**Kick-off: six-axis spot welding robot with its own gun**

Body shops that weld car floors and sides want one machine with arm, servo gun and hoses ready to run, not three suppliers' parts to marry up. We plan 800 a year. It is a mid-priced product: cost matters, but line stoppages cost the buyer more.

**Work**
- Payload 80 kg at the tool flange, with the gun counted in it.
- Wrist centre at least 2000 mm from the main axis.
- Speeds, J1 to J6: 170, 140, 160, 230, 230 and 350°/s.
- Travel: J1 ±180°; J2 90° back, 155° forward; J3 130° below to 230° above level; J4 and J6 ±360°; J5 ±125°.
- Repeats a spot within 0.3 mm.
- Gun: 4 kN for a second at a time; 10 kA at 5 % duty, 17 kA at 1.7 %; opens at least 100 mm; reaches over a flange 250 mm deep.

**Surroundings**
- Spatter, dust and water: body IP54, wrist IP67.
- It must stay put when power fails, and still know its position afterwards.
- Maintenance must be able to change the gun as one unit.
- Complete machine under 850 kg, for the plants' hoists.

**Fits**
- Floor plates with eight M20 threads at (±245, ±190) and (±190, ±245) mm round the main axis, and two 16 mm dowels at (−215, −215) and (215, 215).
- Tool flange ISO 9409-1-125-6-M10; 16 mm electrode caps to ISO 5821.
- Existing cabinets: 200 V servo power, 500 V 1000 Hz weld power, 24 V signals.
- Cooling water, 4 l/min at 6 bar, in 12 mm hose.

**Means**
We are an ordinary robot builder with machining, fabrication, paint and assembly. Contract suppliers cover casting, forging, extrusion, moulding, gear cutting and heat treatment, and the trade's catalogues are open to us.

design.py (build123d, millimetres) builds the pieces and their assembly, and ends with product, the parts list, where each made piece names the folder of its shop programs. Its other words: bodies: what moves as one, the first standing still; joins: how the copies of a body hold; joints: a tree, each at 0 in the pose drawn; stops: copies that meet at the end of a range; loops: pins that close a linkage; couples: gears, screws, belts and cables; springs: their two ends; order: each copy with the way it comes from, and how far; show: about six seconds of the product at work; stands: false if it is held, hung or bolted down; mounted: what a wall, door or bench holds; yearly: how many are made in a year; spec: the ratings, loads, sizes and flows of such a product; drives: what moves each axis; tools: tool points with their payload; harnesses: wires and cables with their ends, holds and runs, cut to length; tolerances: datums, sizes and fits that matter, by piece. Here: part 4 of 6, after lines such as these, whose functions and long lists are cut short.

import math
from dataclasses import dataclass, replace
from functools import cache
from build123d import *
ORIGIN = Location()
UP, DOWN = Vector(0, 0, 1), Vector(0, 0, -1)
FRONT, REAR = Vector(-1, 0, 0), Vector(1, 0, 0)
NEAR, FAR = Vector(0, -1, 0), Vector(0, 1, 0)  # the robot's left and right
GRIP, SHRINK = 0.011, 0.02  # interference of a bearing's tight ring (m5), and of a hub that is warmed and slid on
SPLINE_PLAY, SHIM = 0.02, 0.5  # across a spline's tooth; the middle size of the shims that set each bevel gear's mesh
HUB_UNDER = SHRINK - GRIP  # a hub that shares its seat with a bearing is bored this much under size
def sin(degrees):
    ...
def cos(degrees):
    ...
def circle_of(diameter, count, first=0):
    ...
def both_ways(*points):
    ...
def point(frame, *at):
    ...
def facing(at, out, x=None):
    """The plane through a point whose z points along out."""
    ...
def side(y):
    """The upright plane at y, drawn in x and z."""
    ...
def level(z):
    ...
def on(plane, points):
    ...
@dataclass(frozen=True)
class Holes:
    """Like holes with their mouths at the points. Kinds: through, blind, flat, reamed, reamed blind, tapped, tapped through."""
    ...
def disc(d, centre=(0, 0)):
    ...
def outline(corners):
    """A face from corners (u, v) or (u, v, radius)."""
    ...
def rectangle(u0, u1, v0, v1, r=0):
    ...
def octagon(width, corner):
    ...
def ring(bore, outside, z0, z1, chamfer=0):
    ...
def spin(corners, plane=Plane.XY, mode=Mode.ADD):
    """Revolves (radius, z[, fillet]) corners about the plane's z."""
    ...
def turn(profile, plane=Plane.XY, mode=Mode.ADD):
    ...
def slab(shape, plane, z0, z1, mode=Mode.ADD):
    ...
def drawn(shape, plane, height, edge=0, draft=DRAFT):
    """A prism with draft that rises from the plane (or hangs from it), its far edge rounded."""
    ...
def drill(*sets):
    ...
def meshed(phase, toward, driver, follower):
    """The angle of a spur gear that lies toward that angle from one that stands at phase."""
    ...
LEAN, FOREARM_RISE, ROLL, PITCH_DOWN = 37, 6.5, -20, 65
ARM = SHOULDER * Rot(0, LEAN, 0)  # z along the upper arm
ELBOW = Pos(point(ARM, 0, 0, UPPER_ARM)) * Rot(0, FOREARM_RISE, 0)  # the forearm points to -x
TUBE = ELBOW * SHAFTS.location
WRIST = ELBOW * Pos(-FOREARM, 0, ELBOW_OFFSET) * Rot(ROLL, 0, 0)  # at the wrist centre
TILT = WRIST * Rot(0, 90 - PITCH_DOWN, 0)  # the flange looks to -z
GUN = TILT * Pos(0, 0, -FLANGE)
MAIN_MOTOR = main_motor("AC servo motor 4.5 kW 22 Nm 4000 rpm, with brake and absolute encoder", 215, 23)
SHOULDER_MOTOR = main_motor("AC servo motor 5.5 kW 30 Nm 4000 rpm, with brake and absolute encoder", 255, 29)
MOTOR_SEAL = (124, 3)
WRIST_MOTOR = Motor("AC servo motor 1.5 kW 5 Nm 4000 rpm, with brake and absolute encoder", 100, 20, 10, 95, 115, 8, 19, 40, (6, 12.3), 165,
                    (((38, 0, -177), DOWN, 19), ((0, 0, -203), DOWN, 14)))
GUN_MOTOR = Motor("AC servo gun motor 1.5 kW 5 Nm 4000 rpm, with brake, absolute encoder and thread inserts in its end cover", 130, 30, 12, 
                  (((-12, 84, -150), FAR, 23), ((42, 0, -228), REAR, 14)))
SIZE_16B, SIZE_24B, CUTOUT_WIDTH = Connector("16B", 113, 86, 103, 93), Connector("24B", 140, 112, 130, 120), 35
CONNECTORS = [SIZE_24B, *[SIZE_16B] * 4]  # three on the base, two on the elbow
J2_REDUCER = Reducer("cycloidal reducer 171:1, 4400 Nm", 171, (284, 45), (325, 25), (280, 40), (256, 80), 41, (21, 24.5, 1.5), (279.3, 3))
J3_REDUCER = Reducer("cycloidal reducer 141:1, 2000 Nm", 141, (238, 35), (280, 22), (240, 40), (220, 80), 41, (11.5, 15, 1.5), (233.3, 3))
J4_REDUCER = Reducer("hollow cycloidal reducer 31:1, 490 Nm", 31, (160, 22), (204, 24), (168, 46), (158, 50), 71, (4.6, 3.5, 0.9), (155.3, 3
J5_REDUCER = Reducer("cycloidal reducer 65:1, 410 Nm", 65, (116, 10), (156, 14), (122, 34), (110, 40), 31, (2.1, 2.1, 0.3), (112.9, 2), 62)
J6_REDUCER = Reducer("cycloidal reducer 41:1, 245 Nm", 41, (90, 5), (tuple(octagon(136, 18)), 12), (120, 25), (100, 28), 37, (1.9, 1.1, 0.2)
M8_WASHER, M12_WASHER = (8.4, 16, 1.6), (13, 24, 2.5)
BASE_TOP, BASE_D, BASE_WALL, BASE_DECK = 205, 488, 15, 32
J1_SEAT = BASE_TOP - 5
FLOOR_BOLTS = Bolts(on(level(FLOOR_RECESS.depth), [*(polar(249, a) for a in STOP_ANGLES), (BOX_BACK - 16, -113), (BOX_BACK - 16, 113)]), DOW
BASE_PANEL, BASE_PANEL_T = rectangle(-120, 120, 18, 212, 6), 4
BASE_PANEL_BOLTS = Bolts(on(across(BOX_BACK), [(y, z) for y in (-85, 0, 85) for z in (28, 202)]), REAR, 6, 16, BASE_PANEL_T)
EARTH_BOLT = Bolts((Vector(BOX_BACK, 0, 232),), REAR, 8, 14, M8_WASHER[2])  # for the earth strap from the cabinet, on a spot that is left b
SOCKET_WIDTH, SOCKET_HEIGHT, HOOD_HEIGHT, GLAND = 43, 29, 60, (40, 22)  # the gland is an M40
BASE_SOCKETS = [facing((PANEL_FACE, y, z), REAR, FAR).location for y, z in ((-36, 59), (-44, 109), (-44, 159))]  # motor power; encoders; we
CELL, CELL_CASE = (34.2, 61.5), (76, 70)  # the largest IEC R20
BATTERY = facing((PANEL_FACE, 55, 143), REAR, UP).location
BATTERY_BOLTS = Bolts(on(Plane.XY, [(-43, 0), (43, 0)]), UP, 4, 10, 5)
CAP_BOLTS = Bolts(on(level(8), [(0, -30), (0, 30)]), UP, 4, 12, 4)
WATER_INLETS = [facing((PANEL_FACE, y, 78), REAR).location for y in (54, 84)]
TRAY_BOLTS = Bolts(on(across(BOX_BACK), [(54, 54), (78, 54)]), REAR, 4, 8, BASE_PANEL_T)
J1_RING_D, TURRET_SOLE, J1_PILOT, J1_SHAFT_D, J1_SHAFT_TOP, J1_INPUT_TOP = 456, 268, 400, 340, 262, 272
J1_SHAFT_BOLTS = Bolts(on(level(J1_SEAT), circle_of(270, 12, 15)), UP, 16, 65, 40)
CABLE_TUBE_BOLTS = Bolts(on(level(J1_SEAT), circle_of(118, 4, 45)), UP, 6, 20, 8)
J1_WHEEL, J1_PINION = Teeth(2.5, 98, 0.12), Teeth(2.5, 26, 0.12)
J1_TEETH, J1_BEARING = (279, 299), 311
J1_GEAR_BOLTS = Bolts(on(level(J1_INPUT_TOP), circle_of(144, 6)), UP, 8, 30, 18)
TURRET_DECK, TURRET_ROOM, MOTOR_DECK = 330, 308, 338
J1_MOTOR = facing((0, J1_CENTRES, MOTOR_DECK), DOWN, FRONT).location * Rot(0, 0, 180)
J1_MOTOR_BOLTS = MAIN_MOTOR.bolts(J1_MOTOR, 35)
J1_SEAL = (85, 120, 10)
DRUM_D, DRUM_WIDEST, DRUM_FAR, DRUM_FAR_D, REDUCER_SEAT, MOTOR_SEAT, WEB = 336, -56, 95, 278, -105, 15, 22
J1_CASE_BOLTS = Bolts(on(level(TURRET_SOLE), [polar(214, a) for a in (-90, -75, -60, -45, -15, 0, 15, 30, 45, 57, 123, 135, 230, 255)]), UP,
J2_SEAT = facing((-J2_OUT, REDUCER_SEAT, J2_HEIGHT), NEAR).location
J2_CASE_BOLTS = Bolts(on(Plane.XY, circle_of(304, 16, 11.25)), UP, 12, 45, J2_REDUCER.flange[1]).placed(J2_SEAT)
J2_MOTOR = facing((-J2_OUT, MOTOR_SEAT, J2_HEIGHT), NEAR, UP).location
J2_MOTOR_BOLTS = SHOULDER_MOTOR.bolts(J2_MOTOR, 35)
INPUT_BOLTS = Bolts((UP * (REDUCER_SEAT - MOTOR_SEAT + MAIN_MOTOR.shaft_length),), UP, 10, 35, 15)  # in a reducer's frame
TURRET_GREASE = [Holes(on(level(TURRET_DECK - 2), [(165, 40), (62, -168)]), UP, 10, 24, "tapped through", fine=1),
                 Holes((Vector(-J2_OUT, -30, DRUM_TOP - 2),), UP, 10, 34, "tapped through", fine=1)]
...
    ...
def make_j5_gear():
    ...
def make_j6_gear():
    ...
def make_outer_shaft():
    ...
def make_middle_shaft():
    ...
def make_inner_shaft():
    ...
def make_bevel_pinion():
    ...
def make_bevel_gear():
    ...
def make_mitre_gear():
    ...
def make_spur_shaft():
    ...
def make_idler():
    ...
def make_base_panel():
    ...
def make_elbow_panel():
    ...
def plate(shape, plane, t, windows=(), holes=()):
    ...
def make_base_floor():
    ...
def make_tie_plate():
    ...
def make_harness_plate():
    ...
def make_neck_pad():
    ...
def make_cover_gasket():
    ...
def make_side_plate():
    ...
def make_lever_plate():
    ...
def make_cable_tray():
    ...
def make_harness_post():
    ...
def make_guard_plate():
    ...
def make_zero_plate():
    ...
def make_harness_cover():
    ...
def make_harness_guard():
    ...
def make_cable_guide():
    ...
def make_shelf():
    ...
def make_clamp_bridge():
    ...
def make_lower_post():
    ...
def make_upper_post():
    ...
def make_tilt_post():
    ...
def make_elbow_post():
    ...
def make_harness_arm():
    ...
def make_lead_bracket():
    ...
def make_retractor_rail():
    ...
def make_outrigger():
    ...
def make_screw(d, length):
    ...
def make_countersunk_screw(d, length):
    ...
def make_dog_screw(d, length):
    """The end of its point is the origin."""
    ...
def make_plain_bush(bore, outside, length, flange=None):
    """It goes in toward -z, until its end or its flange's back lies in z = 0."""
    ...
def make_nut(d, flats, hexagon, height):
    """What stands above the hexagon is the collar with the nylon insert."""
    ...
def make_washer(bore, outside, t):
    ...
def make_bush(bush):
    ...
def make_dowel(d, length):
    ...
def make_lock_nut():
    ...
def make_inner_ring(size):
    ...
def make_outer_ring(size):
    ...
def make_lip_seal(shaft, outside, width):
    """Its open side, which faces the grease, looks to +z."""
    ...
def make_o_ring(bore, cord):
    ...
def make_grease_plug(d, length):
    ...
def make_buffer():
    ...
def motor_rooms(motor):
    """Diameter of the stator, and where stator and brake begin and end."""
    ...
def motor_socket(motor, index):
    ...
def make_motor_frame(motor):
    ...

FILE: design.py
@cache
def make_motor_stator(motor):
    inside, (z0, z1), _ = motor_rooms(motor)
    return turned([(0.58 * inside, z0 + 12), (0.64 * inside, z0 + 12), (0.64 * inside, z0, 2), (0.9 * inside, z0, 2), (0.9 * inside, z0 + 12), (inside, z0 + 12),
                   (inside, z1 - 14), (0.9 * inside, z1 - 14), (0.9 * inside, z1 - 2, 2), (0.64 * inside, z1 - 2, 2), (0.64 * inside, z1 - 14), (0.58 * inside, z1 - 14)])


@cache
def make_motor_brake(motor):
    inside, _, (z0, z1) = motor_rooms(motor)
    return turned([(motor.shaft + 1, z0), (inside, z0), (inside, z1 - 10), (0.8 * inside, z1 - 10), (0.8 * inside, z1), (motor.shaft + 1, z1)])


def shaft_tap(motor):
    return Holes((UP * motor.shaft_length,), UP, 10 if motor.shaft > 30 else 6, 0.66 * motor.shaft, "tapped")

@cache
def make_motor_rotor(motor):
    inside, (z0, z1), brake = motor_rooms(motor)
    width, reach = motor.key
    with BuildPart() as rotor:
        turn([(0, -motor.length - 12), (motor.shaft / 2, -motor.length - 12), (motor.shaft / 2, brake[0] + 1), (motor.shaft, brake[0] + 1), (motor.shaft, z0 + 12), (0.58 * inside - 2, z0 + 12),
              (0.58 * inside - 2, z1 - 14), (motor.shaft, z1 - 14), (motor.shaft, motor.shaft_length, 1), (0, motor.shaft_length)])
        slab(rectangle(0, reach - 0.3, -width / 2, width / 2), Plane.XY, 10, motor.shaft_length - 3)
        turn(ring(0, 0.6 * motor.cap[0], -motor.length - 12, -motor.length - 11))
        drill(shaft_tap(motor))
    return rotor.part


@cache
def make_encoder_board(motor):
    with BuildPart() as board:
        turn(ring(0, 0.75 * motor.cap[0], -motor.length - 18, -motor.length - 16.4))
        for u, v in circle_of(0.42 * motor.cap[0], 3):
            slab(rectangle(u - 4, u + 4, v - 4, v + 4), level(-motor.length - 16.4), 0, 3)
    return board.part


@cache
def make_motor_encoder(motor, *holes):
    width, height = motor.cap
    back = level(-motor.length)
    with BuildPart() as encoder:
        add(drawn(octagon(motor.square, motor.corner + motor.screw), back, -height / 3, 2, 5))
        add(drawn(octagon(width, width / 5), back, -height, 3, 3))
        motor_socket(motor, 1)
        turn(ring(0, 0.75 * width, -motor.length - 18, -motor.length), mode=Mode.SUBTRACT)
        mouth, out, d = motor.sockets[0]
        turn(ring(0, d + 4.4, -20, 4), facing(mouth, out), Mode.SUBTRACT)
        if holes:
            drill(*holes)
    return encoder.part


def make_motor_plug():
    """An angled M23 plug: its nut, its knuckle with the lid, and the gland with its strain relief."""
    d, (reach, _, height) = GUN_MOTOR.sockets[0][2], MOTOR_PLUG_EXIT
    with BuildPart() as plug:
        turn([(d, -9), (38, -9, 1.5), (38, 6, 1.5), (30, 6), (30, 10), (0, 10), (0, 0), (d, 0)])
        add(drawn([(-24, -24, 23), (14, -24, 20), (40, -17), (40, 17), (14, 24, 20), (-24, 24, 23)], level(9), 2 * (height - 9), 6, 1))
        turn([(0, 30), (30, 30), (30, 50), (36, 50, 1), (36, 66, 2), (24, 66), (19, reach), (0, reach)], facing((0, 0, height), REAR))
    return plug.part


def reducer_step(reducer):
    """The carrier's diameter within the pin ring, and where its output flange begins."""
    return reducer.pilot[0] - 24, min(reducer.flange[1] + 2, reducer.output[1] - 17)


def make_reducer_case(reducer, bolts, *ports):
    (pilot, behind), (flange, t), (body, end), (carrier, step) = reducer.pilot, reducer.flange, reducer.body, reducer_step(reducer)
    with BuildPart() as case:
        slab(list(flange) if isinstance(flange, tuple) else disc(flange), Plane.XY, 0, t)
        turn([(0, -behind), (pilot - 0.03, -behind, 1), (pilot - 0.03, t), (body, t), (body, end, 1), (0, end)])
        turn([(0, -behind), (reducer.centre, -behind), (reducer.centre, 0), (carrier + 1, 0), (carrier + 1, step - 0.5), (reducer.output[0] + 1, step - 0.5), (reducer.output[0] + 1, end), (0, end)],
             mode=Mode.SUBTRACT)
        if reducer.seal:
            turn(ring(reducer.seal[0], pilot + 1, -behind / 2 - 0.68 * reducer.seal[1], -behind / 2 + 0.68 * reducer.seal[1]), mode=Mode.SUBTRACT)
        if reducer.relief:
            turn(ring(0, reducer.relief, -behind, 1 - behind), mode=Mode.SUBTRACT)
        drill(bolts.clear(), *ports)
    return case.part


def make_reducer_output(reducer, *holes, spigot=None):
    (carrier, step), (output, end), start = reducer_step(reducer), reducer.output, 0.5
    with BuildPart() as shaft:
        turn([(reducer.centre, start), (carrier, start), (carrier, step), (output - 0.03, step), (output - 0.03, end, 1), (reducer.centre, end)])
        if spigot:
            turn(ring(spigot[0], spigot[1] - 0.03, end - 6, end + spigot[2], 0.5))
        drill(*holes)
    return shaft.part


def make_input_gear(reducer):
    """The J2 and J3 reducers' input, keyed to the motor's shaft."""
    motor = REDUCER_SEAT - MOTOR_SEAT
    with BuildPart() as gear:
        turn([(MAIN_MOTOR.shaft, motor + 8), (54, motor + 8, 1), (54, motor + 66), (reducer.centre - 1, motor + 72), (reducer.centre - 1, reducer.output[1] - 8, 1), (0, reducer.output[1] - 8),
              (0, motor + MAIN_MOTOR.shaft_length), (MAIN_MOTOR.shaft, motor + MAIN_MOTOR.shaft_length)])
        keyway(MAIN_MOTOR, motor + 8, motor + MAIN_MOTOR.shaft_length)
        drill(INPUT_BOLTS.clear(), INPUT_BOLTS.seats(130))
    return gear.part


def make_j4_input():
    floor = OUTER_SHAFT.splines[1][0] - OUTER_SHAFT.neck + 1 - TUBE_END
    mouth, hub = floor - 1 - PILOT, OUTER_SHAFT.nose - HUB_UNDER
    with BuildPart() as sleeve:
        turn([(OUTER_SPLINE.minor, floor), (hub, floor), (hub, mouth, 0.5), (J4_REDUCER.centre - 1, mouth, 1), (J4_REDUCER.centre - 1, 36), (36, 36), (36, 17), (OUTER_SPLINE.minor, 17)])
        broach(OUTER_SPLINE, floor, 17)
    return sleeve.part


def make_j5_input():
    with BuildPart() as shaft:
        turn(ring(0, 30 + SHRINK, -J5_REDUCER.pilot[1] - 5.5, 30, 0.5))
        slab(MIDDLE_SPLINE.face(), Plane.XY, 28 - J5_SEAT_Y, -J5_REDUCER.pilot[1])
    return shaft.part


def make_j6_input():
    seat, hub = J6_SEAT_Z + CROSS_SHAFT, 25 - HUB_UNDER
    with BuildPart() as sleeve:
        turn([(hub, seat + MITRE_BACK), (J6_REDUCER.centre - 1, seat + MITRE_BACK), (J6_REDUCER.centre - 1, 28), (0, 28), (0, seat + MITRE_END + 1), (hub, seat + MITRE_END + 1)])
        slab(INNER_SPLINE.face(), Plane.XY, seat + 20, seat + MITRE_END + 2)
    return sleeve.part


def make_j1_reducer_shaft():
    return turned(ring(171, J1_SHAFT_D - 0.03, J1_SEAT, J1_SHAFT_TOP, 1), J1_SHAFT_BOLTS.clear(), J1_SHAFT_BOLTS.seats(25))


def make_j1_reducer_case():
    return turned([(J1_SHAFT_D + 1, BASE_TOP + 2), (J1_RING_D - 4, BASE_TOP + 2, 2), (J1_RING_D - 4, TURRET_SOLE, 1), (J1_PILOT - 0.03, TURRET_SOLE), (J1_PILOT - 0.03, TURRET_SOLE + 8, 1),
                   (J1_PILOT - 14, TURRET_SOLE + 8), (J1_PILOT - 14, J1_SHAFT_TOP), (J1_SHAFT_D + 1, J1_SHAFT_TOP)], J1_CASE_BOLTS.tapped())


def make_j1_reducer_input():
    return turned(ring(110.04, 170, J1_SEAT + 17, J1_INPUT_TOP, 1), J1_GEAR_BOLTS.tapped())


def centred(length, width, r=0):
    return rectangle(-length / 2, length / 2, -width / 2, width / 2, r)


@cache
def make_socket(connector):
    with BuildPart() as socket:
        slab(centred(connector.flange, SOCKET_WIDTH, 5), Plane.XY, 0, connector.bolts.grip)
        slab(centred(connector.hood, SOCKET_WIDTH, 5), Plane.XY, 0, SOCKET_HEIGHT)
        slab(centred(connector.cutout - 2, CUTOUT_WIDTH - 2, 3), Plane.XY, -14, 0)
        drill(connector.bolts.clear())
    return socket.part


def hood_body(connector, height, top):
    """It tapers above its rim to a top of this length and width, and has a locking lever at each end."""
    rim, end = outline(centred(connector.hood, SOCKET_WIDTH, 5)), connector.hood / 2
    loft([level(SOCKET_HEIGHT) * rim, level(SOCKET_HEIGHT + 20) * rim, level(SOCKET_HEIGHT + height) * outline(centred(*top, 12))], ruled=True)
    for hand in (1, -1):
        slab(rectangle(hand * (end - 22), hand * (end - 7), SOCKET_HEIGHT, SOCKET_HEIGHT + 18, 3), side(0), -SOCKET_WIDTH / 2 - 2, SOCKET_WIDTH / 2 + 2)
        slab(rectangle(hand * (end - 6), hand * (end + 7), SOCKET_HEIGHT + 6, SOCKET_HEIGHT + 18, 3), side(0), -10, 10)


def gland(mouth):
    """Its cable leaves at the origin of mouth."""
    slab(circle_of(41 / cos(30), 6), Plane(mouth), -GLAND[1], 7 - GLAND[1])
    turn([(0, -GLAND[1] - 12), (GLAND[0] - 4, -GLAND[1] - 12), (GLAND[0] - 4, -GLAND[1]), (GLAND[0], -GLAND[1]), (GLAND[0], 0, 3), (0, 0)], Plane(mouth))


@cache
def make_hood(connector):
    with BuildPart() as hood:
        hood_body(connector, HOOD_HEIGHT, (connector.hood - 30, SOCKET_WIDTH - 2))
        gland(Pos(0, 0, SOCKET_HEIGHT + HOOD_HEIGHT + GLAND[1]))
    return hood.part


def make_angled_hood():
    with BuildPart() as hood:
        hood_body(SIZE_16B, LOW_HOOD, (46, 38))
        with Locations((0, 0, SOCKET_HEIGHT + LOW_HOOD)):
            Sphere(18.5, rotation=(0, 90, 0))
        gland(NOSE_GLANDS[0])
    return hood.part


def make_side_hood():
    with BuildPart() as hood:
        hood_body(SIZE_16B, SIDE_HOOD, (70, 36))
        turn(ring(0, 39, -34, 30, 6), facing((0, 0, SOCKET_HEIGHT + SIDE_HOOD), FRONT))
        gland(NOSE_GLANDS[1])
    return hood.part


CELL_SPOTS = both_ways((17.5, 17.5))


def make_battery_case():
    with BuildPart() as case:
        slab(centred(CELL_CASE[0], CELL_CASE[0], 8), Plane.XY, 8 - CELL_CASE[1], 8)
        slab(centred(96, CELL_CASE[0] + 4, 8), Plane.XY, 0, BATTERY_BOLTS.grip)
        drill(Holes(on(level(8), CELL_SPOTS), UP, CELL[0] + 0.4, CELL[1], "flat"), BATTERY_BOLTS.clear(), CAP_BOLTS.tapped())
    return case.part


def make_battery_cap():
    return plate(centred(CELL_CASE[0], CELL_CASE[0], 8), level(8), CAP_BOLTS.grip, holes=[CAP_BOLTS.clear()])


def make_cell():
    return turned([(0, 0), (CELL[0], 0, 1), (CELL[0], CELL[1] - 1.5, 1), (9, CELL[1] - 1.5), (9, CELL[1]), (0, CELL[1])])


def make_water_union():
    with BuildPart() as union:
        turn([(8, -22), (16, -22, 1), (16, 0), (18, 0), (18, 24, 1), (8, 24)])
        slab(outline(circle_of(27, 6)) - disc(8), Plane.XY, 0, 7)
    return union.part


def make_elbow_fitting():
    """A push-in elbow on an M10x1 stem; its hose leaves toward +y."""
    with BuildPart() as fitting:
        turn([(0, -12), (10, -12, 0.5), (10, 0), (17, 0), (17, 19, 3), (0, 19)])
        turn(ring(0, 16, 0, 34, 1), facing((0, 0, 10), FAR))
        drill(Holes((DOWN * 12,), DOWN, 6, 24, "flat"), Holes((Vector(0, 34, 10),), FAR, 6, 34, "flat"))
    return fitting.part


def make_flow_switch():
    width, length, height = FLOW_SWITCH
    with BuildPart() as switch:
        slab(centred(width, length, 3), Plane.XY, 0, height)
        turn(ring(0, 20, height, height + 18, 3), facing((0, length / 2 - 11, 0), UP))
        turn(ring(0, 15, 0, 24, 1), facing((0, length / 2 - 11, height + 9), FAR))
        drill(FLOW_BOLTS.clear(), Holes((Vector(0, -length / 2, height - 7),), NEAR, 6, length - 9, "flat"), Holes((Vector(0, length / 2 + 13, height + 9),), FAR, 6, 26, "flat"))
        turn(ring(0, 6, height - 9, height + 11), facing((0, length / 2 - 11, 0), UP), Mode.SUBTRACT)
    return switch.part


def make_electrode_cap():
    with BuildPart() as cap:
        spin([(6, -CAP_LENGTH), (8, -CAP_LENGTH), (8, -5, 4), (3, 0), (0, 0), (0, 10 - CAP_LENGTH), (5.5, 10 - CAP_LENGTH)])
    return cap.part


def make_cooling_tube(jaw):
    """It runs from the inlet, through the shank, to 4 mm short of the cap's floor."""
    with BuildPart() as tube:
        with BuildLine() as path:
            FilletPolyline(UP * (jaw.inlet - 5), jaw.shank[1], point(jaw.electrode, 0, 0, 6 - CAP_LENGTH), radius=SHANK_BEND)
        with BuildSketch(level(jaw.inlet - 5)):
            Circle(COOLING_TUBE[0] / 2)
            Circle(COOLING_TUBE[1] / 2, mode=Mode.SUBTRACT)
        sweep(path=path.line)
    return tube.part


def make_transformer():
    x0, x1, z0, z1, depth = TRANSFORMER
    with BuildPart() as transformer:
        slab(rectangle(x0, x1, z0, z1, 6), side(FRAME_IN + FRAME_T), -depth, 0)
        slab(rectangle(*TERMINAL_BOX[:4], 5), Plane.XY, z1, z1 + TERMINAL_BOX[4])
        for x in LUG_X:
            slab(rectangle(x - 25, x + 25, LUG_Z - 20, z0, 0), side(LUG_Y), 0, 20)
        drill(TRANSFORMER_BOLTS.clear(), TRANSFORMER_BOLTS.seats(7), *(b.tapped(through=20) for b in LUG_BOLTS), *TRANSFORMER_PORTS, replace(TRANSFORMER_PORTS[0], d=8, depth=x1 - x0))
    return transformer.part


def make_shunt():
    """It arches over the pivot, so that the jaw's swing is spread over 320 mm of its leaves."""
    (right, top, radius), foot = SHUNT_LOOP, SHUNT_SEAT - SHUNT_T

    def leaf(t):
        tab = point(MOVING_JAW.frame, SHUNT_JAW_BOLTS.at[0].X + t, 0, SHUNT_JAW_BOLTS.at[0].Z - 12)
        left = tab.X - (top - t - tab.Z) * sin(MOVING_JAW.slant) / cos(MOVING_JAW.slant)
        return [(tab.X, tab.Z), (left, top - t, radius - t), (right - t, top - t, radius - t), (right - t, foot + t, 28 - t), (SHUNT_BUS.spans[1][0], foot + t)]
    with BuildPart() as shunt:
        slab(leaf(0) + leaf(SHUNT_T)[::-1], side(0), -JAW_HALF, JAW_HALF)
        drill(SHUNT_BOLTS.clear(), SHUNT_JAW_BOLTS.placed(MOVING_JAW.frame).clear())
    return shunt.part


def make_screw_case():
    with BuildPart() as case:
        slab(octagon(GUN_MOTOR.square, GUN_MOTOR.square / 16), Plane.XY, ACTUATOR_BACK, ACTUATOR_BACK + 38)
        slab(octagon(112, 16), Plane.XY, ACTUATOR_BACK + 38, -40)
        slab(octagon(2 * CASE_HALF, 8), Plane.XY, -40, ACTUATOR_BODY)
        turn(ring(0, 64, ACTUATOR_BODY, ACTUATOR_NECK))
        turn([(0, ACTUATOR_BACK), (GUN_MOTOR.pilot, ACTUATOR_BACK), (GUN_MOTOR.pilot, ACTUATOR_BACK + 4), (45, ACTUATOR_BACK + 4), (45, 20), (52.1, 20), (52.1, ACTUATOR_NECK), (0, ACTUATOR_NECK)], mode=Mode.SUBTRACT)
        drill(GUN_MOTOR_BOLTS.tapped(), Holes((Vector(0, GUN_MOTOR.square / 2, HUB_SCREW.at[0].Z),), FAR, 8, 44), *(Holes((FAR * CASE_HALF * s,), FAR * s, *PIN_BUSH[1:], "flat") for s in (-1, 1)))
    return case.part


def make_screw_guide():
    ribs = [(d, z + dz) for z in range(ACTUATOR_NECK, ACTUATOR_NOSE - 11, 12) for d, dz in ((60, 0), (70, 6))]
    return turned([(52.1, ACTUATOR_NECK), *ribs, (60, ACTUATOR_NOSE), (40.1, ACTUATOR_NOSE), (40.1, 255), (52.1, 255)])


def make_screw_spindle():
    with BuildPart() as spindle:
        turn([(SPINDLE_BORE, ACTUATOR_BACK + 6, 0.5), (44, ACTUATOR_BACK + 6, 1), (44, 10), (25, 10), (25, 270, 2), (0, 270), (0, ACTUATOR_BACK + 42), (SPINDLE_BORE, ACTUATOR_BACK + 42)])
        keyway(GUN_MOTOR, ACTUATOR_BACK + 6, ACTUATOR_BACK + 42)
        drill(HUB_SCREW)
    return spindle.part


def make_screw_rod():
    eye = STROKE_LINE.length
    with BuildPart() as rod:
        turn([(26, 190), (52, 190), (52, 248), (40, 248), (40, eye - 50, 2), (24, eye - 50), (24, eye - 12), (0, eye - 12), (0, eye - 60), (26, eye - 60)])
        turn([(0, -LEVER_IN + 0.2), (34, -LEVER_IN + 0.2), (34, -14), (48, -14, 1), (48, 14, 1), (34, 14), (34, LEVER_IN - 0.2), (0, LEVER_IN - 0.2)], facing((0, 0, eye), FAR))
        drill(Holes((Vector(0, LEVER_IN, eye),), FAR, PIN_BUSH[1], 2 * LEVER_IN))
    return rod.part


def make_coupling_block():
    length, width, height = COUPLING_BLOCK
    with BuildPart() as block:
        add(drawn(centred(length, width, 4), Plane.XY, height, 3.5, 0.5))
        drill(COUPLING_BOLTS.clear(), COUPLING_BOLTS.seats(7), COUPLING_PORTS)
    return block.part


def make_coupling():
    with BuildPart() as coupling:
        turn([(6, -9), (10, -9, 0.5), (10, 0), (15, 0), (15, 12), (20, 12, 1), (20, 32, 2), (10, 32), (10, 18), (6, 18)])
        slab(outline(circle_of(17 / cos(30), 6)) - disc(6), Plane.XY, 0, 7)
    return coupling.part


def make_hose_clip():
    x, height, d = HOSE_CLIP_BORE
    with BuildPart() as clip:
        slab(rectangle(x, 10, -HOSE_CLIP_BOLTS.grip, 0), Plane.XY, -12, 12)
        slab(disc(2 * height, (x, -height)), Plane.XY, -12, 12)
        drill(HOSE_CLIP_BOLTS.clear(), Holes((Vector(x, -height, 12),), UP, d, 24))
    return clip.part


def clamp_ring(outside):
    """The ring, foot, hinge and latch of a dress pack clamp about z."""
    turn(ring(outside - 14, outside, -17, 17, 2))
    slab(rectangle(-CLAMP_FOOT, 6 - outside / 2, -17, 17, 2), Plane.XY, -23, 23)
    for hand in (1, -1):
        slab(rectangle(-16, 16, hand * (outside / 2 - 4), hand * (outside / 2 + 11), 4), Plane.XY, -13, 13)
        turn(ring(0, 10, 16, 22, 1), facing((0, hand * (outside / 2 + 5), 0), REAR))


@cache
def make_clamp():
    with BuildPart() as clamp:
        clamp_ring(92)
        turn(ring(0, 78, -24, 24), mode=Mode.SUBTRACT)
        drill(CLAMP_TAPS)
    return clamp.part


@cache
def make_clamp_sleeve(conduit):
    """Its two halves are screwed together at lugs on both sides."""
    with BuildPart() as sleeve:
        turn([(conduit, -40), (86, -40, 2), (86, -24), (78, -24), (78, 24), (86, 24), (84, 56), (96, 68, 2), (conduit + 18, 68), (conduit, 44)])
        for y, z in ((s * 43, z) for s in (-1, 1) for z in (-32, 48)):
            turn([(0, -15), (11, -15, 1), (11, 15, 1), (7, 15), (7, 19, 0.7), (0, 19)], facing((0, y, z), REAR))
    return sleeve.part


def make_retractor():
    (rear, front), bore, stop = RETRACTOR_ENDS, CONDUIT + 3, COLLAR_ENDS[1] + RETRACTOR_STROKE
    with BuildPart() as retractor:
        turn([(0, rear + 22), (RETRACTOR_D, rear + 22), (RETRACTOR_D, front - 26), (0, front - 26)])
        turn(ring(0, 84, rear, rear + 24, 5))
        for z in RETRACTOR_FEET:
            turn(ring(0, 92, z - 26, z + 26, 5))
            slab(rectangle(-CLAMP_FOOT, -30, -20, 20, 2), Plane.XY, z - 23, z + 23)
            slab(rectangle(30, 70, -22, 22, 4), Plane.XY, z - 18, z + 18)
        turn(ring(0, 88, front - 52, front - 26, 4))
        turn([(0, rear), (bore + 14, rear), (bore, rear + 12), (bore, rear + 40), (RETRACTOR_D - 6, rear + 40), (RETRACTOR_D - 6, stop), (RETRACTOR_D - 8, stop), (RETRACTOR_D - 8, front - 50),
              (bore, front - 50), (bore, front - 44), (bore + 7, front - 26), (0, front - 26)], mode=Mode.SUBTRACT)
        drill(RETRACTOR_BOLTS.tapped())
    return retractor.part


def make_retractor_mouth():
    front, bore = RETRACTOR_ENDS[1], CONDUIT + 3
    return turned([(bore + 7, front - 26), (90, front - 26, 2), (90, front - 8), (86, front, 1), (bore + 22, front), (bore + 13, front - 12)])


def make_retractor_spring():
    return turned(ring(RETRACTOR_D - 17, RETRACTOR_D - 9, COLLAR_ENDS[1], RETRACTOR_ENDS[1] - 50))


def make_retractor_collar():
    """It is shut on the conduit's ribs, and the spring draws the conduit back by it."""
    return turned(ring(CONDUIT, RETRACTOR_D - 6.4, *COLLAR_ENDS, 0.3))


# ---------------------------------------------------------------- where the turning parts stand, with their teeth in mesh


def spun(frame, angle):
    return frame * Rot(0, 0, angle)


def at_z(frame, z):
    return frame * Pos(0, 0, z)


def flipped(frame, z):
    return at_z(frame, z) * Rot(180, 0, 0)


# Bevel gears have their apex at the origin; a tooth of one points along the axis of the other, which offers it a gap
NECK_AXIS = WRIST * facing((0, 0, 0), REAR, UP).location
BEVEL_PINION = spun(NECK_AXIS, -90)
BEVEL_GEAR = spun(WRIST * facing((0, 0, 0), FAR, REAR).location, 180 / BIG_MITRE.count)
CROSS_AXES = [TILT * facing((x, 0, z), NEAR, REAR).location for x, z in SPUR_SPOTS]
SPUR_PHASES = [90 - PITCH_DOWN + 180 / SMALL_MITRE.count]
for _ in range(2):
    SPUR_PHASES.append(meshed(SPUR_PHASES[-1], -90, IDLER, IDLER))
SPURS = [spun(axis, phase) for axis, phase in zip(CROSS_AXES, SPUR_PHASES)]
MITRES = [spun(NECK_AXIS, 90), SPURS[0], SPURS[2], spun(TILT * facing((0, 0, -CROSS_SHAFT), DOWN, NEAR).location, 180 / SMALL_MITRE.count - 90 - SPUR_PHASES[2])]
SHAFT_PHASES = {4: 0, 5: 90 - ROLL, 6: -90 - ROLL}
SHAFT_PLACES = {j: spun(TUBE, phase) for j, phase in SHAFT_PHASES.items()}
WHEELS = {4: J4_WHEEL, 5: WRIST_WHEEL, 6: WRIST_WHEEL}
PINION_PLACES = {j: spun(TUBE * Pos(*spot, MOTOR_FACE), meshed(SHAFT_PHASES[j], math.degrees(math.atan2(spot[1], spot[0])), WHEELS[j], PINION)) for j, spot in MOTOR_SPOTS.items()}
J1_PINION_PLACE = spun(facing(J1_MOTOR.position, DOWN, REAR).location, -meshed(0, 90, J1_WHEEL, J1_PINION))
J2_AXIS, J3_AXIS, J4_AXIS, J5_AXIS, J6_AXIS = J2_SEAT, ELBOW * J3_SEAT, TUBE * J4_SEAT, WRIST * J5_SEAT, TILT * J6_SEAT
J5_INPUT = at_z(BEVEL_GEAR, J5_SEAT_Y)
J6_INPUT = at_z(MITRES[3], -J6_SEAT_Z - CROSS_SHAFT)
MAIN_SEATS = [J1_MOTOR, ELBOW * J3_MOTOR]
WRIST_SEATS = [ELBOW * seat for seat in WRIST_MOTORS.values()]
NOSE_AT = ELBOW * NOSE_PLANE.location
SOCKET_PLACES = [*BASE_SOCKETS, *(NOSE_AT * place for place in NOSE_SOCKETS)]
CLAMPS = [SHELF_AT * TURRET_CLAMP, *(ARM * place * post.seat for place, post in zip(ARM_POST_PLACES, ARM_POSTS)), ELBOW * ELBOW_CLAMP, ELBOW * SIDE_CLAMP, TILT * TILT_POST_AT * TILT_CLAMP, GUN * GUN_CLAMP]
JAW_PLACES = [GUN * jaw.frame for jaw in JAWS]
SCREW_UNIT, GUN_MOTOR_AT = GUN * ACTUATOR, GUN * GUN_MOTOR_SEAT
PORTS = [place * facing((0, -JAW_HALF, PORT_Z), NEAR).location for place in JAW_PLACES]
GREASE_PLUGS = [*(mouth for h in (*TURRET_GREASE, DRUM_DRAIN) for mouth in h.mouths), *(ELBOW * h.mouths[0] for h in ELBOW_GREASE)]
WRIST_PLUGS = [frame * mouth for frame, sets in ((J4_AXIS, J4_PORTS), (WRIST, WRIST_GREASE), (TILT, (COVER_PLUG, *J6_PORTS, BRIDGE_SPARES))) for h in sets for mouth in h.mouths]
PIN_BUSHES = [SCREW_UNIT * facing((0, s * y, z), FAR * s).location for y, z in ((CASE_HALF, 0), (LEVER_IN - 0.2, STROKE_LINE.length)) for s in (-1, 1)]
RETRACTOR_AT = ELBOW * RETRACTOR
MANIFOLD_ELBOWS = [ELBOW * MANIFOLD_AT * facing(p, h.out, outlet.cross(h.out)).location for h, outlet in zip(MANIFOLD_PORTS, (FRONT, REAR)) for p in h.at]
TRANSFORMER_ELBOWS = [GUN * facing(h.at[0], h.out, DOWN.cross(h.out)).location for h in TRANSFORMER_PORTS]
SEALED = {"J2": (J2_REDUCER, J2_AXIS), "J3": (J3_REDUCER, J3_AXIS), "J4": (J4_REDUCER, J4_AXIS), "J5": (J5_REDUCER, J5_AXIS)}
RETURN_PORTS = [place * facing((0, JAW_HALF, jaw.far_port), FAR, FRONT).location for jaw, place in zip(JAWS, JAW_PLACES)]
CLAMP_SHEETS = [SHELF, *(post.sheet for post in ARM_POSTS), ELBOW_POST, RAIL, TILT_POST, GUN_POST]

# Lip seals: name, size, place, and the copy that it is pressed into
LIP_SEALS = {
    "Tube seal": (J1_SEAL, flipped(ORIGIN, MOTOR_DECK), "Turret-1"), "Forearm seal": (FOREARM_SEAL, flipped(TUBE, FOREARM_SEAL_SEAT), "Forearm-1"),
    "J4 gear seal": (J4_GEAR_SEAL, flipped(TUBE, J4_GEAR[0][1] + J4_GEAR_SEAL[2]), "J4 gear-1"), "J5 gear seal": (J5_GEAR_SEAL, flipped(TUBE, J5_GEAR[0][1] + J5_GEAR_SEAL[2]), "J5 gear-1"),
    "Tilt seal": (TILT_SEAL, at_z(CROSS_AXES[0], -CASE_IN), "Tilt housing-1"),
}

# Bearings: name, size, places, the copy in the bore and the copy round the outer ring
BEARING_SETS = {
    "Centre gear bearing": (6820, [Pos(0, 0, J1_BEARING)], "J1 centre gear-1", "Turret-1"),
    "Outer shaft bearing": (6010, [at_z(TUBE, TUBE_BEARING)], "Outer shaft-1", "Forearm-1"),
    "Middle shaft bearing": (6006, [at_z(TUBE, J4_TEETH)], "Middle shaft-1", "J4 gear-1"),
    "Inner shaft bearing": (6002, [at_z(TUBE, J5_TEETH)], "Inner shaft-1", "J5 gear-1"),
    "Tail bearing": (6804, [at_z(TUBE, GEARBOX_BACK - 7)], "J6 gear-1", "Motor plate-1"),
    "Nose bearing": (6001, [at_z(PINION_PLACES[4], TUBE_FACE - PINION_PIN[1] - MOTOR_FACE)], "Pinion pin-1", "J4 pinion-1"),
    "Pinion bearing": (6009, [at_z(NECK_AXIS, z) for z in CARTRIDGE], "Bevel pinion-1", "Wrist body-1"),
    "Bevel gear bearing": (6009, [at_z(BEVEL_GEAR, J5_BEARING)], "Bevel gear-1", "Wrist body-1"),
    "Cartridge bearing": (6805, [at_z(NECK_AXIS, MITRE_BACK + 7 * k) for k in range(3)], "Mitre gear-1", "Bevel pinion-1"),
    "Upper mitre bearing": (6005, [at_z(CROSS_AXES[0], MITRE_BACK + 12 * k) for k in range(2)], "Mitre gear-2", "Wrist body-1"),
    "Lower mitre bearing": (6005, [at_z(CROSS_AXES[2], MITRE_BACK + 12 * k) for k in range(2)], "Mitre gear-3", "Tilt housing-1"),
    "Tilt bearing": (6812, [at_z(CROSS_AXES[0], -TILT_BEARING)], "Wrist body-1", "Tilt housing-1"),
    "Idler bearing": (6902, [at_z(CROSS_AXES[1], -CASE_FLOOR - 7)], "Idler-1", "Tilt housing-1"),
    "Cover bearing": (6902, [at_z(axis, -CASE_OUT) for axis in CROSS_AXES], ("Spur shaft-1", "Idler-1", "Spur shaft-2"), "Wrist cover-1"),
}

# Socket screws: name, and the bolts of each of its joints in the product's frame
SCREW_SETS = {
    "J1 shaft screw": [J1_SHAFT_BOLTS], "Cable tube screw": [CABLE_TUBE_BOLTS], "Centre gear screw": [J1_GEAR_BOLTS], "J1 case screw": [J1_CASE_BOLTS],
    "Base panel screw": [BASE_PANEL_BOLTS], "Base socket screw": [c.bolts.placed(f) for c, f in zip(CONNECTORS, BASE_SOCKETS)],
    "Tray screw": [TRAY_BOLTS], "Earth screw": [EARTH_BOLT], "Input gear screw": [INPUT_BOLTS.placed(J2_AXIS), INPUT_BOLTS.placed(J3_AXIS)],
    "Manifold screw": [MANIFOLD_BOLTS.placed(ELBOW * MANIFOLD_AT)], "Harness post screw": [HARNESS_POST_BOLTS.placed(ELBOW)],
    "Battery case screw": [BATTERY_BOLTS.placed(BATTERY)], "Battery cap screw": [CAP_BOLTS.placed(BATTERY)],
    "J1 motor screw": [J1_MOTOR_BOLTS], "J2 motor screw": [J2_MOTOR_BOLTS], "J2 case screw": [J2_CASE_BOLTS],
    "Tie plate screw": [TIE_PLATE_BOLTS], "Guard screw": [GUARD_BOLTS], "Guide screw": [GUIDE_BOLTS], "Shelf screw": [SHELF_BOLTS], "Stop block screw": [DOG_BOLTS.placed(DOG)],
    "J2 outer screw": [J2_OUTER_BOLTS.placed(ARM)], "J2 inner screw": [J2_INNER_BOLTS.placed(ARM)], "J3 outer screw": [J3_OUTER_BOLTS.placed(ARM)], "J3 inner screw": [J3_INNER_BOLTS.placed(ARM)],
    "Bridge screw": [BRIDGE_BOLTS.placed(ARM * f) for f in BRIDGES], "Harness plate screw": [STRAP_BOLTS.placed(ARM * f) for f in STRAPS],
    "J3 case screw": [J3_CASE_BOLTS.placed(ELBOW)], "J3 motor screw": [J3_MOTOR_BOLTS.placed(ELBOW)], "Forearm screw": [TUBE_BOLTS.placed(ELBOW)],
    "Motor plate screw": [MOTOR_PLATE_BOLTS.placed(ELBOW)], "Wrist motor screw": [WRIST_MOTOR_BOLTS.placed(ELBOW)],
    "Elbow panel screw": [NOSE_BOLTS.placed(NOSE_AT)], "Elbow socket screw": [SIZE_16B.bolts.placed(f) for f in SOCKET_PLACES[3:]],
    "Harness arm screw": [HARNESS_ARM_BOLTS.placed(ELBOW * HARNESS_ARM_AT)], "Lead bracket screw": [LEAD_BRACKET_BOLTS.placed(ELBOW * HARNESS_ARM_AT)],
    "Elbow post screw": [ELBOW_POST_BOLTS.placed(ELBOW * ELBOW_POST_AT)],
    "Rail screw": [RAIL_BOLTS.placed(ELBOW)], "Outrigger screw": [OUTRIGGER_BOLTS.placed(ELBOW)], "Retractor screw": [RETRACTOR_BOLTS.placed(RETRACTOR_AT)], "Clamp screw": [clamp_bolts(sheet).placed(f) for sheet, f in zip(CLAMP_SHEETS, CLAMPS)],
    "J4 case screw": [J4_CASE_BOLTS.placed(TUBE)], "J4 output screw": [J4_OUTPUT_BOLTS.placed(WRIST)], "J5 case screw": [J5_CASE_BOLTS.placed(WRIST)],
    "J5 output screw": [J5_OUTPUT_BOLTS.placed(TILT)], "Link screw": [LINK_BOLTS.placed(TILT)], "Cover screw": [COVER_BOLTS.placed(TILT)], "J6 case screw": [J6_CASE_BOLTS.placed(TILT)],
    "Flange screw": [FLANGE_BOLTS.placed(GUN)], "Tool screw": [TOOL_BOLTS.placed(GUN)], "Adapter screw": [ADAPTER_BOLTS.placed(GUN)],
    "Top plate screw": [b.placed(GUN) for b in TOP_BOLTS], "Fixed holder screw": [b.placed(JAW_PLACES[0]) for b in FIXED_JAW.holder_bolts(FRAME_T)],
    "Moving holder screw": [b.placed(JAW_PLACES[1]) for b in MOVING_JAW.holder_bolts(LEVER_T)], "Arm screw": [jaw.bolts.placed(f) for jaw, f in zip(JAWS, JAW_PLACES)],
    "Root screw": [jaw.root_bolts.placed(f) for jaw, f in zip(JAWS, JAW_PLACES)],
    "Trunnion screw": [TRUNNION_BOLTS.placed(GUN * f) for f in TRUNNIONS], "Gun motor screw": [GUN_MOTOR_BOLTS.placed(SCREW_UNIT)], "Transformer screw": [TRANSFORMER_BOLTS.placed(GUN)],
    "Lug screw": [b.placed(GUN) for b in LUG_BOLTS], "Bus rod screw": [b.placed(GUN) for b in (ARM_BUS_BOLT, LINK_STRAP_BOLT)], "Bus stud screw": [BUS_STUD_BOLT.placed(GUN)],
    "Shunt screw": [SHUNT_BOLTS.placed(GUN)], "Shunt arm screw": [SHUNT_JAW_BOLTS.placed(JAW_PLACES[1])],
    "Flow switch screw": [FLOW_BOLTS.placed(f * switch) for f, switch in zip(JAW_PLACES, FLOW_SWITCHES)], "Hose clip screw": [HOSE_CLIP_BOLTS.placed(GUN * HOSE_CLIP)], "Gun post screw": [GUN_POST_BOLTS.placed(GUN)],
    "J1 pinion screw": [MAIN_MOTOR.end_bolt.placed(J1_PINION_PLACE)], "Pinion screw": [WRIST_MOTOR.end_bolt.placed(place) for place in PINION_PLACES.values()],
    "Floor screw": [FLOOR_BOLTS], "Zero plate screw": [ZERO_BOLTS], "Harness cover screw": [b.placed(ARM * ARM_COVER_AT) for b in ARM_COVER_BOLTS], "Blanking screw": [ELBOW_BLANKS.placed(ELBOW), FOREARM_BLANK.placed(TUBE)],
    "Shank clamp screw": [jaw.clamp_bolts.placed(f) for jaw, f in zip(JAWS, JAW_PLACES)], "Guard block screw": [GUARD_BLOCK_BOLTS.placed(GUN_MOTOR_AT)],
    "Arm post screw": [POST_BOLTS.placed(ARM * f * BRIDGE_SEAT) for f in BRIDGES], "Tilt post screw": [TILT_POST_BOLTS.placed(TILT * TILT_POST_AT)],
    "Coupling block screw": [COUPLING_BOLTS.placed(GUN * COUPLING_BLOCK_AT)],
}

# Dowels: name, the copy that they are pressed into, and the pins of each joint in the product's frame
DOWEL_SETS = {
    "Motor plate dowel": ("Elbow housing-1", [MOTOR_PLATE_DOWELS.placed(ELBOW)]),
    "Cover dowel": ("Tilt housing-1", [COVER_DOWELS.placed(TILT)]),
    "Link dowel": ("Tilt housing-1", [LINK_DOWELS.placed(TILT)]),
    "Fixed holder dowel": ("Fixed holder-1", [d.placed(JAW_PLACES[0]) for d in FIXED_JAW.holder_dowels(FRAME_T)]),
    "Moving holder dowel": ("Moving holder-1", [d.placed(JAW_PLACES[1]) for d in MOVING_JAW.holder_dowels(LEVER_T)]),
    "Flange dowel": ("J6 reducer output-1", [FLANGE_DOWEL.placed(GUN)]),
    "Gun dowel": ("Top plate-1", [GUN_DOWEL.placed(GUN)]),
    "Top plate dowel": ("Top plate-1", [d.placed(GUN) for d in TOP_DOWELS]),
    "Pivot dowel": ("Side plate-1", [PIVOT_DOWEL.placed(GUN * PIVOT_AT)]),
}
BUSHES = {"Tool": TOOL_BUSH, "Arm": ARM_BUSH, "Root": ROOT_BUSH}  # on the screws of these names


def heads(bolts, under=0):
    return [facing(p + bolts.out * (bolts.grip - under), bolts.out).location for p in bolts.at]


def copies_of(shape, places):
    return [shape.moved(place) for place in places]


def screws(name):
    return [copy for bolts in SCREW_SETS[name] for copy in copies_of(make_screw(bolts.d, bolts.length), heads(bolts))]


def dowels(name):
    return [facing(p + pins.out * (pins.proud - pins.length), pins.out).location * make_dowel(pins.d, pins.length) for pins in DOWEL_SETS[name][1] for p in pins.at]


def bushes(name):
    return copies_of(make_bush(BUSHES[name]), [place for bolts in SCREW_SETS[f"{name} screw"] for place in heads(bolts, BUSHES[name].stack)])


def washers(name, washer):
    return copies_of(make_washer(*washer), [place for bolts in SCREW_SETS[f"{name} screw"] for place in heads(bolts, washer[2])])


def dog_screws(frame, dimples, d, length):
    return copies_of(make_dog_screw(d, length), [frame * at_z(mouth, -dimples.depth) for mouth in dimples.mouths])


def lip_seal(name):
    size, place, _ = LIP_SEALS[name]
    return place * make_lip_seal(*size)


def pilot_seal(joint):
    reducer, axis = SEALED[joint]
    return at_z(axis, -reducer.pilot[1] / 2) * make_o_ring(*reducer.seal)


def inner_rings(name):
    return copies_of(make_inner_ring(BEARING_SETS[name][0]), BEARING_SETS[name][1])


def outer_rings(name):
    return copies_of(make_outer_ring(BEARING_SETS[name][0]), BEARING_SETS[name][1])


# The tapped holes of the bought reducers' outputs, in each reducer's frame
J2_TAPS = [b.placed(ARM).within(J2_AXIS).tapped() for b in (J2_OUTER_BOLTS, J2_INNER_BOLTS)]
J3_TAPS = [b.placed(ARM).within(J3_AXIS).tapped() for b in (J3_OUTER_BOLTS, J3_INNER_BOLTS)]
J4_TAPS = [J4_OUTPUT_BOLTS.placed(WRIST).within(J4_AXIS).tapped()]
J5_TAPS = [J5_OUTPUT_BOLTS.placed(TILT).within(J5_AXIS).tapped()]
J6_TAPS = [FLANGE_BOLTS.placed(GUN).within(J6_AXIS).tapped()]

if __name__ == "__main__":
    assembly = Compound(children=[
        ORIGIN * make_base(),  # Base-1
        ORIGIN * make_base_floor(),  # Base floor-1
        ORIGIN * make_base_panel(),  # Base panel-1
        SOCKET_PLACES[0] * make_socket(SIZE_24B),  # Power socket-1
        SOCKET_PLACES[0] * make_hood(SIZE_24B),  # Power hood-1
        *copies_of(make_socket(SIZE_16B), SOCKET_PLACES[1:]),  # Socket
        *copies_of(make_hood(SIZE_16B), SOCKET_PLACES[1:3]),  # Hood
        SOCKET_PLACES[3] * make_angled_hood(),  # Angled hood-1
        SOCKET_PLACES[4] * make_side_hood(),  # Side hood-1
        BATTERY * make_battery_case(),  # Battery case-1
        BATTERY * make_battery_cap(),  # Battery cap-1
        *copies_of(make_cell(), [BATTERY * Pos(u, v, 8 - CELL[1]) for u, v in CELL_SPOTS]),  # Cell
        *copies_of(make_water_union(), WATER_INLETS),  # Water union
        *copies_of(make_nut(16, 24, 8, 8), [at_z(f, -BASE_PANEL_T - 8) for f in WATER_INLETS]),  # Union nut
        *washers("Earth", M8_WASHER),  # Earth washer
        ORIGIN * make_cable_tray(),  # Cable tray-1
        ORIGIN * make_cable_tube(),  # Cable tube-1
        ORIGIN * make_j1_reducer_shaft(),  # J1 reducer shaft-1
        ORIGIN * make_j1_reducer_case(),  # J1 reducer case-1
        ORIGIN * make_j1_reducer_input(),  # J1 reducer input-1
        ORIGIN * make_j1_centre_gear(),  # J1 centre gear-1
        J1_PINION_PLACE * make_j1_pinion(),  # J1 pinion-1
        *washers("J1 pinion", MAIN_MOTOR.end_washer),  # J1 pinion washer
        ORIGIN * make_turret(),  # Turret-1
        lip_seal("Tube seal"),  # Tube seal-1
        ORIGIN * make_zero_plate(),  # Zero plate-1
        ORIGIN * make_tie_plate(),  # Tie plate-1
        ORIGIN * make_guard_plate(),  # Guard plate-1
        ORIGIN * make_cable_guide(),  # Cable guide-1
        SHELF_AT * make_shelf(),  # Shelf-1
        DOG * make_stop_block(),  # Stop block-1
        *copies_of(make_motor_frame(MAIN_MOTOR), MAIN_SEATS),  # Main motor frame
        *copies_of(make_motor_stator(MAIN_MOTOR), MAIN_SEATS),  # Main motor stator
        *copies_of(make_motor_brake(MAIN_MOTOR), MAIN_SEATS),  # Main motor brake
        *copies_of(make_motor_encoder(MAIN_MOTOR), MAIN_SEATS),  # Main motor encoder
        *copies_of(make_encoder_board(MAIN_MOTOR), MAIN_SEATS),  # Main motor board
        *copies_of(make_motor_rotor(MAIN_MOTOR), [J1_PINION_PLACE, at_z(J3_AXIS, REDUCER_SEAT - MOTOR_SEAT)]),  # Main motor rotor
        J2_MOTOR * make_motor_frame(SHOULDER_MOTOR),  # Shoulder motor frame-1
        J2_MOTOR * make_motor_stator(SHOULDER_MOTOR),  # Shoulder motor stator-1
        J2_MOTOR * make_motor_brake(SHOULDER_MOTOR),  # Shoulder motor brake-1
        J2_MOTOR * make_motor_encoder(SHOULDER_MOTOR),  # Shoulder motor encoder-1
        J2_MOTOR * make_encoder_board(SHOULDER_MOTOR),  # Shoulder motor board-1
        at_z(J2_AXIS, REDUCER_SEAT - MOTOR_SEAT) * make_motor_rotor(SHOULDER_MOTOR),  # Shoulder motor rotor-1
        J2_AXIS * make_reducer_case(J2_REDUCER, J2_CASE_BOLTS.within(J2_SEAT)),  # J2 reducer case-1
        J2_AXIS * make_reducer_output(J2_REDUCER, *J2_TAPS),  # J2 reducer output-1
        J2_AXIS * make_input_gear(J2_REDUCER),  # J2 reducer input-1
        ARM * make_upper_arm(),  # Upper arm-1
        *copies_of(make_buffer(), [ARM * f for f in BUFFERS]),  # Buffer
        *copies_of(make_clamp_bridge(), [ARM * f for f in BRIDGES]),  # Clamp bridge
        ARM * ARM_POST_PLACES[0] * make_lower_post(),  # Lower post-1
        ARM * ARM_POST_PLACES[1] * make_upper_post(),  # Upper post-1
        *copies_of(make_harness_plate(), [ARM * f for f in STRAPS]),  # Harness plate
        ARM * ARM_COVER_AT * make_harness_cover(),  # Harness cover-1
        ARM * ARM_COVER_AT * make_harness_guard(),  # Harness guard-1
        J3_AXIS * make_reducer_case(J3_REDUCER, J3_CASE_BOLTS.within(J3_SEAT)),  # J3 reducer case-1
        J3_AXIS * make_reducer_output(J3_REDUCER, *J3_TAPS),  # J3 reducer output-1
        J3_AXIS * make_input_gear(J3_REDUCER),  # J3 reducer input-1
        ELBOW * make_elbow_housing(),  # Elbow housing-1
        NOSE_AT * make_elbow_panel(),  # Elbow panel-1
        ELBOW * make_motor_plate(),  # Motor plate-1
        *dowels("Motor plate dowel"),  # Motor plate dowel
        ELBOW * MANIFOLD_AT * make_manifold(),  # Manifold-1
        ELBOW * make_harness_post(),  # Harness post-1
        ELBOW * HARNESS_ARM_AT * make_harness_arm(),  # Harness arm-1
        ELBOW * HARNESS_ARM_AT * make_lead_bracket(),  # Lead bracket-1
        ELBOW * ELBOW_POST_AT * make_elbow_post(),  # Elbow post-1
        ELBOW * make_retractor_rail(),  # Retractor rail-1
        ELBOW * make_outrigger(),  # Outrigger-1
        RETRACTOR_AT * make_retractor(),  # Retractor-1
        RETRACTOR_AT * make_retractor_mouth(),  # Retractor mouth-1
        RETRACTOR_AT * make_retractor_spring(),  # Retractor spring-1
        RETRACTOR_AT * make_retractor_collar(),  # Retractor collar-1
        *copies_of(make_clamp(), CLAMPS),  # Clamp
        *copies_of(make_clamp_sleeve(CONDUIT), CLAMPS[:6]),  # Clamp sleeve
        CLAMPS[6] * make_clamp_sleeve(GUN_LINES),  # Cable sleeve-1
        *copies_of(make_motor_frame(WRIST_MOTOR), WRIST_SEATS),  # Wrist motor frame
        *copies_of(make_motor_stator(WRIST_MOTOR), WRIST_SEATS),  # Wrist motor stator
        *copies_of(make_motor_brake(WRIST_MOTOR), WRIST_SEATS),  # Wrist motor brake
        *copies_of(make_motor_encoder(WRIST_MOTOR), WRIST_SEATS),  # Wrist motor encoder
        *copies_of(make_encoder_board(WRIST_MOTOR), WRIST_SEATS),  # Wrist motor board
        *copies_of(make_motor_rotor(WRIST_MOTOR), PINION_PLACES.values()),  # Wrist motor rotor
        PINION_PLACES[4] * make_j4_pinion(),  # J4 pinion-1
        PINION_PLACES[5] * make_j5_pinion(),  # J5 pinion-1
        PINION_PLACES[6] * make_j6_pinion(),  # J6 pinion-1
        *washers("Pinion", WRIST_MOTOR.end_washer),  # Pinion washer
        ELBOW * flipped(PINION_PIN_HOLE.mouths[0], 0) * make_dowel(*PINION_PIN),  # Pinion pin-1
        lip_seal("Forearm seal"),  # Forearm seal-1
        lip_seal("J4 gear seal"),  # J4 gear seal-1
        lip_seal("J5 gear seal"),  # J5 gear seal-1
        SHAFT_PLACES[4] * make_j4_gear(),  # J4 gear-1
        SHAFT_PLACES[5] * make_j5_gear(),  # J5 gear-1
        SHAFT_PLACES[6] * make_j6_gear(),  # J6 gear-1
        SHAFT_PLACES[4] * make_outer_shaft(),  # Outer shaft-1
        SHAFT_PLACES[5] * make_middle_shaft(),  # Middle shaft-1
        SHAFT_PLACES[6] * make_inner_shaft(),  # Inner shaft-1
        TUBE * make_forearm(),  # Forearm-1
        J4_AXIS * make_reducer_case(J4_REDUCER, J4_CASE_BOLTS.within(J4_SEAT), *J4_PORTS),  # J4 reducer case-1
        J4_AXIS * make_reducer_output(J4_REDUCER, *J4_TAPS, spigot=(66, 75, 8)),  # J4 reducer output-1
        J4_AXIS * make_j4_input(),  # J4 reducer input-1
        WRIST * make_wrist_body(),  # Wrist body-1
        *copies_of(make_neck_pad(), [WRIST * f for f in NECK_PADS]),  # Neck pad
        *copies_of(make_countersunk_screw(NECK_PAD_BOLTS.d, NECK_PAD_BOLTS.length), [place for f in NECK_PADS for place in heads(NECK_PAD_BOLTS.placed(WRIST * f))]),  # Neck pad screw
        BEVEL_PINION * make_bevel_pinion(),  # Bevel pinion-1
        NECK_AXIS * make_inner_spacer(),  # Inner spacer-1
        NECK_AXIS * make_outer_spacer(),  # Outer spacer-1
        at_z(NECK_AXIS, NUT_SEAT) * make_lock_nut(),  # Lock nut-1
        BEVEL_GEAR * make_bevel_gear(),  # Bevel gear-1
        *copies_of(make_mitre_gear(), MITRES),  # Mitre gear
        *copies_of(make_washer(*MITRE_SHIM), [at_z(place, MITRE_BACK - SHIM) for place in MITRES]),  # Mitre shim
        *copies_of(make_washer(*BEVEL_SHIM), [at_z(NECK_AXIS, CARTRIDGE[0] - SHIM), at_z(BEVEL_GEAR, J5_BEARING - SHIM)]),  # Bevel shim
        *copies_of(make_spur_shaft(), SPURS[::2]),  # Spur shaft
        SPURS[1] * make_idler(),  # Idler-1
        J5_AXIS * make_reducer_case(J5_REDUCER, J5_CASE_BOLTS.within(J5_SEAT)),  # J5 reducer case-1
        J5_AXIS * make_reducer_output(J5_REDUCER, *J5_TAPS, spigot=(J5_REDUCER.centre, LINK_PILOT.d, 3)),  # J5 reducer output-1
        J5_INPUT * make_j5_input(),  # J5 reducer input-1
        TILT * make_tilt_housing(),  # Tilt housing-1

        lip_seal("Tilt seal"),  # Tilt seal-1
        TILT * make_wrist_cover(),  # Wrist cover-1
        *dowels("Cover dowel"),  # Cover dowel
        TILT * make_cover_gasket(),  # Cover gasket-1
        *copies_of(make_grease_plug(6, 4), WRIST_PLUGS),  # Wrist plug
        *copies_of(make_grease_plug(10, 8), GREASE_PLUGS),  # Grease plug
        pilot_seal("J2"),  # J2 seal-1
        pilot_seal("J3"),  # J3 seal-1
        pilot_seal("J4"),  # J4 seal-1
        pilot_seal("J5"),  # J5 seal-1
        *copies_of(make_o_ring(*MOTOR_SEAL), [at_z(seat, -0.39 * MOTOR_SEAL[1]) for seat in (J1_MOTOR, J2_MOTOR, MAIN_SEATS[1])]),  # Motor seal
        TILT * make_link_plate(),  # Link plate-1
        *dowels("Link dowel"),  # Link dowel
        TILT * TILT_POST_AT * make_tilt_post(),  # Tilt post-1
        J6_AXIS * make_reducer_case(J6_REDUCER, J6_CASE_BOLTS.within(J6_SEAT)),  # J6 reducer case-1
        J6_AXIS * make_reducer_output(J6_REDUCER, *J6_TAPS, FLANGE_DOWEL.placed(GUN).seats().within(J6_AXIS), spigot=(J6_REDUCER.centre - 5, 40, 4)),  # J6 reducer output-1
        J6_INPUT * make_j6_input(),  # J6 reducer input-1
        GUN * make_tool_flange(),  # Tool flange-1
        *dowels("Flange dowel"),  # Flange dowel
        GUN * Pos(TOOL_DOWEL.at[0] + DOWN * 14) * make_dowel(10, 30),  # Tool dowel-1
        GUN * Pos(TOOL_DOWEL.at[0]) * make_dowel_bush(),  # Dowel bush-1
        GUN * make_insulating_disc(),  # Insulating disc-1
        GUN * make_gun_adapter(),  # Gun adapter-1
        *bushes("Tool"),  # Tool bush
        *washers("Tool", TOOL_BUSH.washer),  # Tool washer
        GUN * make_top_plate(),  # Top plate-1
        GUN * COUPLING_BLOCK_AT * make_coupling_block(),  # Coupling block-1
        *copies_of(make_coupling(), [GUN * COUPLING_BLOCK_AT * mouth for mouth in COUPLING_PORTS.mouths]),  # Coupling
        *dowels("Gun dowel"),  # Gun dowel
        *dowels("Top plate dowel"),  # Top plate dowel
        *washers("Adapter", M12_WASHER),  # Adapter washer
        *copies_of(make_side_plate(), [GUN * Pos(0, y, 0) for y in (-FRAME_IN, FRAME_IN + FRAME_T)]),  # Side plate
        *copies_of(make_lever_plate(), [GUN * Pos(0, y, 0) for y in (-LEVER_IN, LEVER_IN + LEVER_T)]),  # Lever plate
        GUN * PIVOT_AT * make_pivot_pin(),  # Pivot pin-1
        GUN * PIVOT_AT * make_pivot_sleeve(),  # Pivot sleeve-1
        *copies_of(make_plain_bush(*PIVOT_BUSH), [GUN * at_z(PIVOT_AT, SLEEVE_END), GUN * flipped(PIVOT_AT, -SLEEVE_END)]),  # Pivot bush
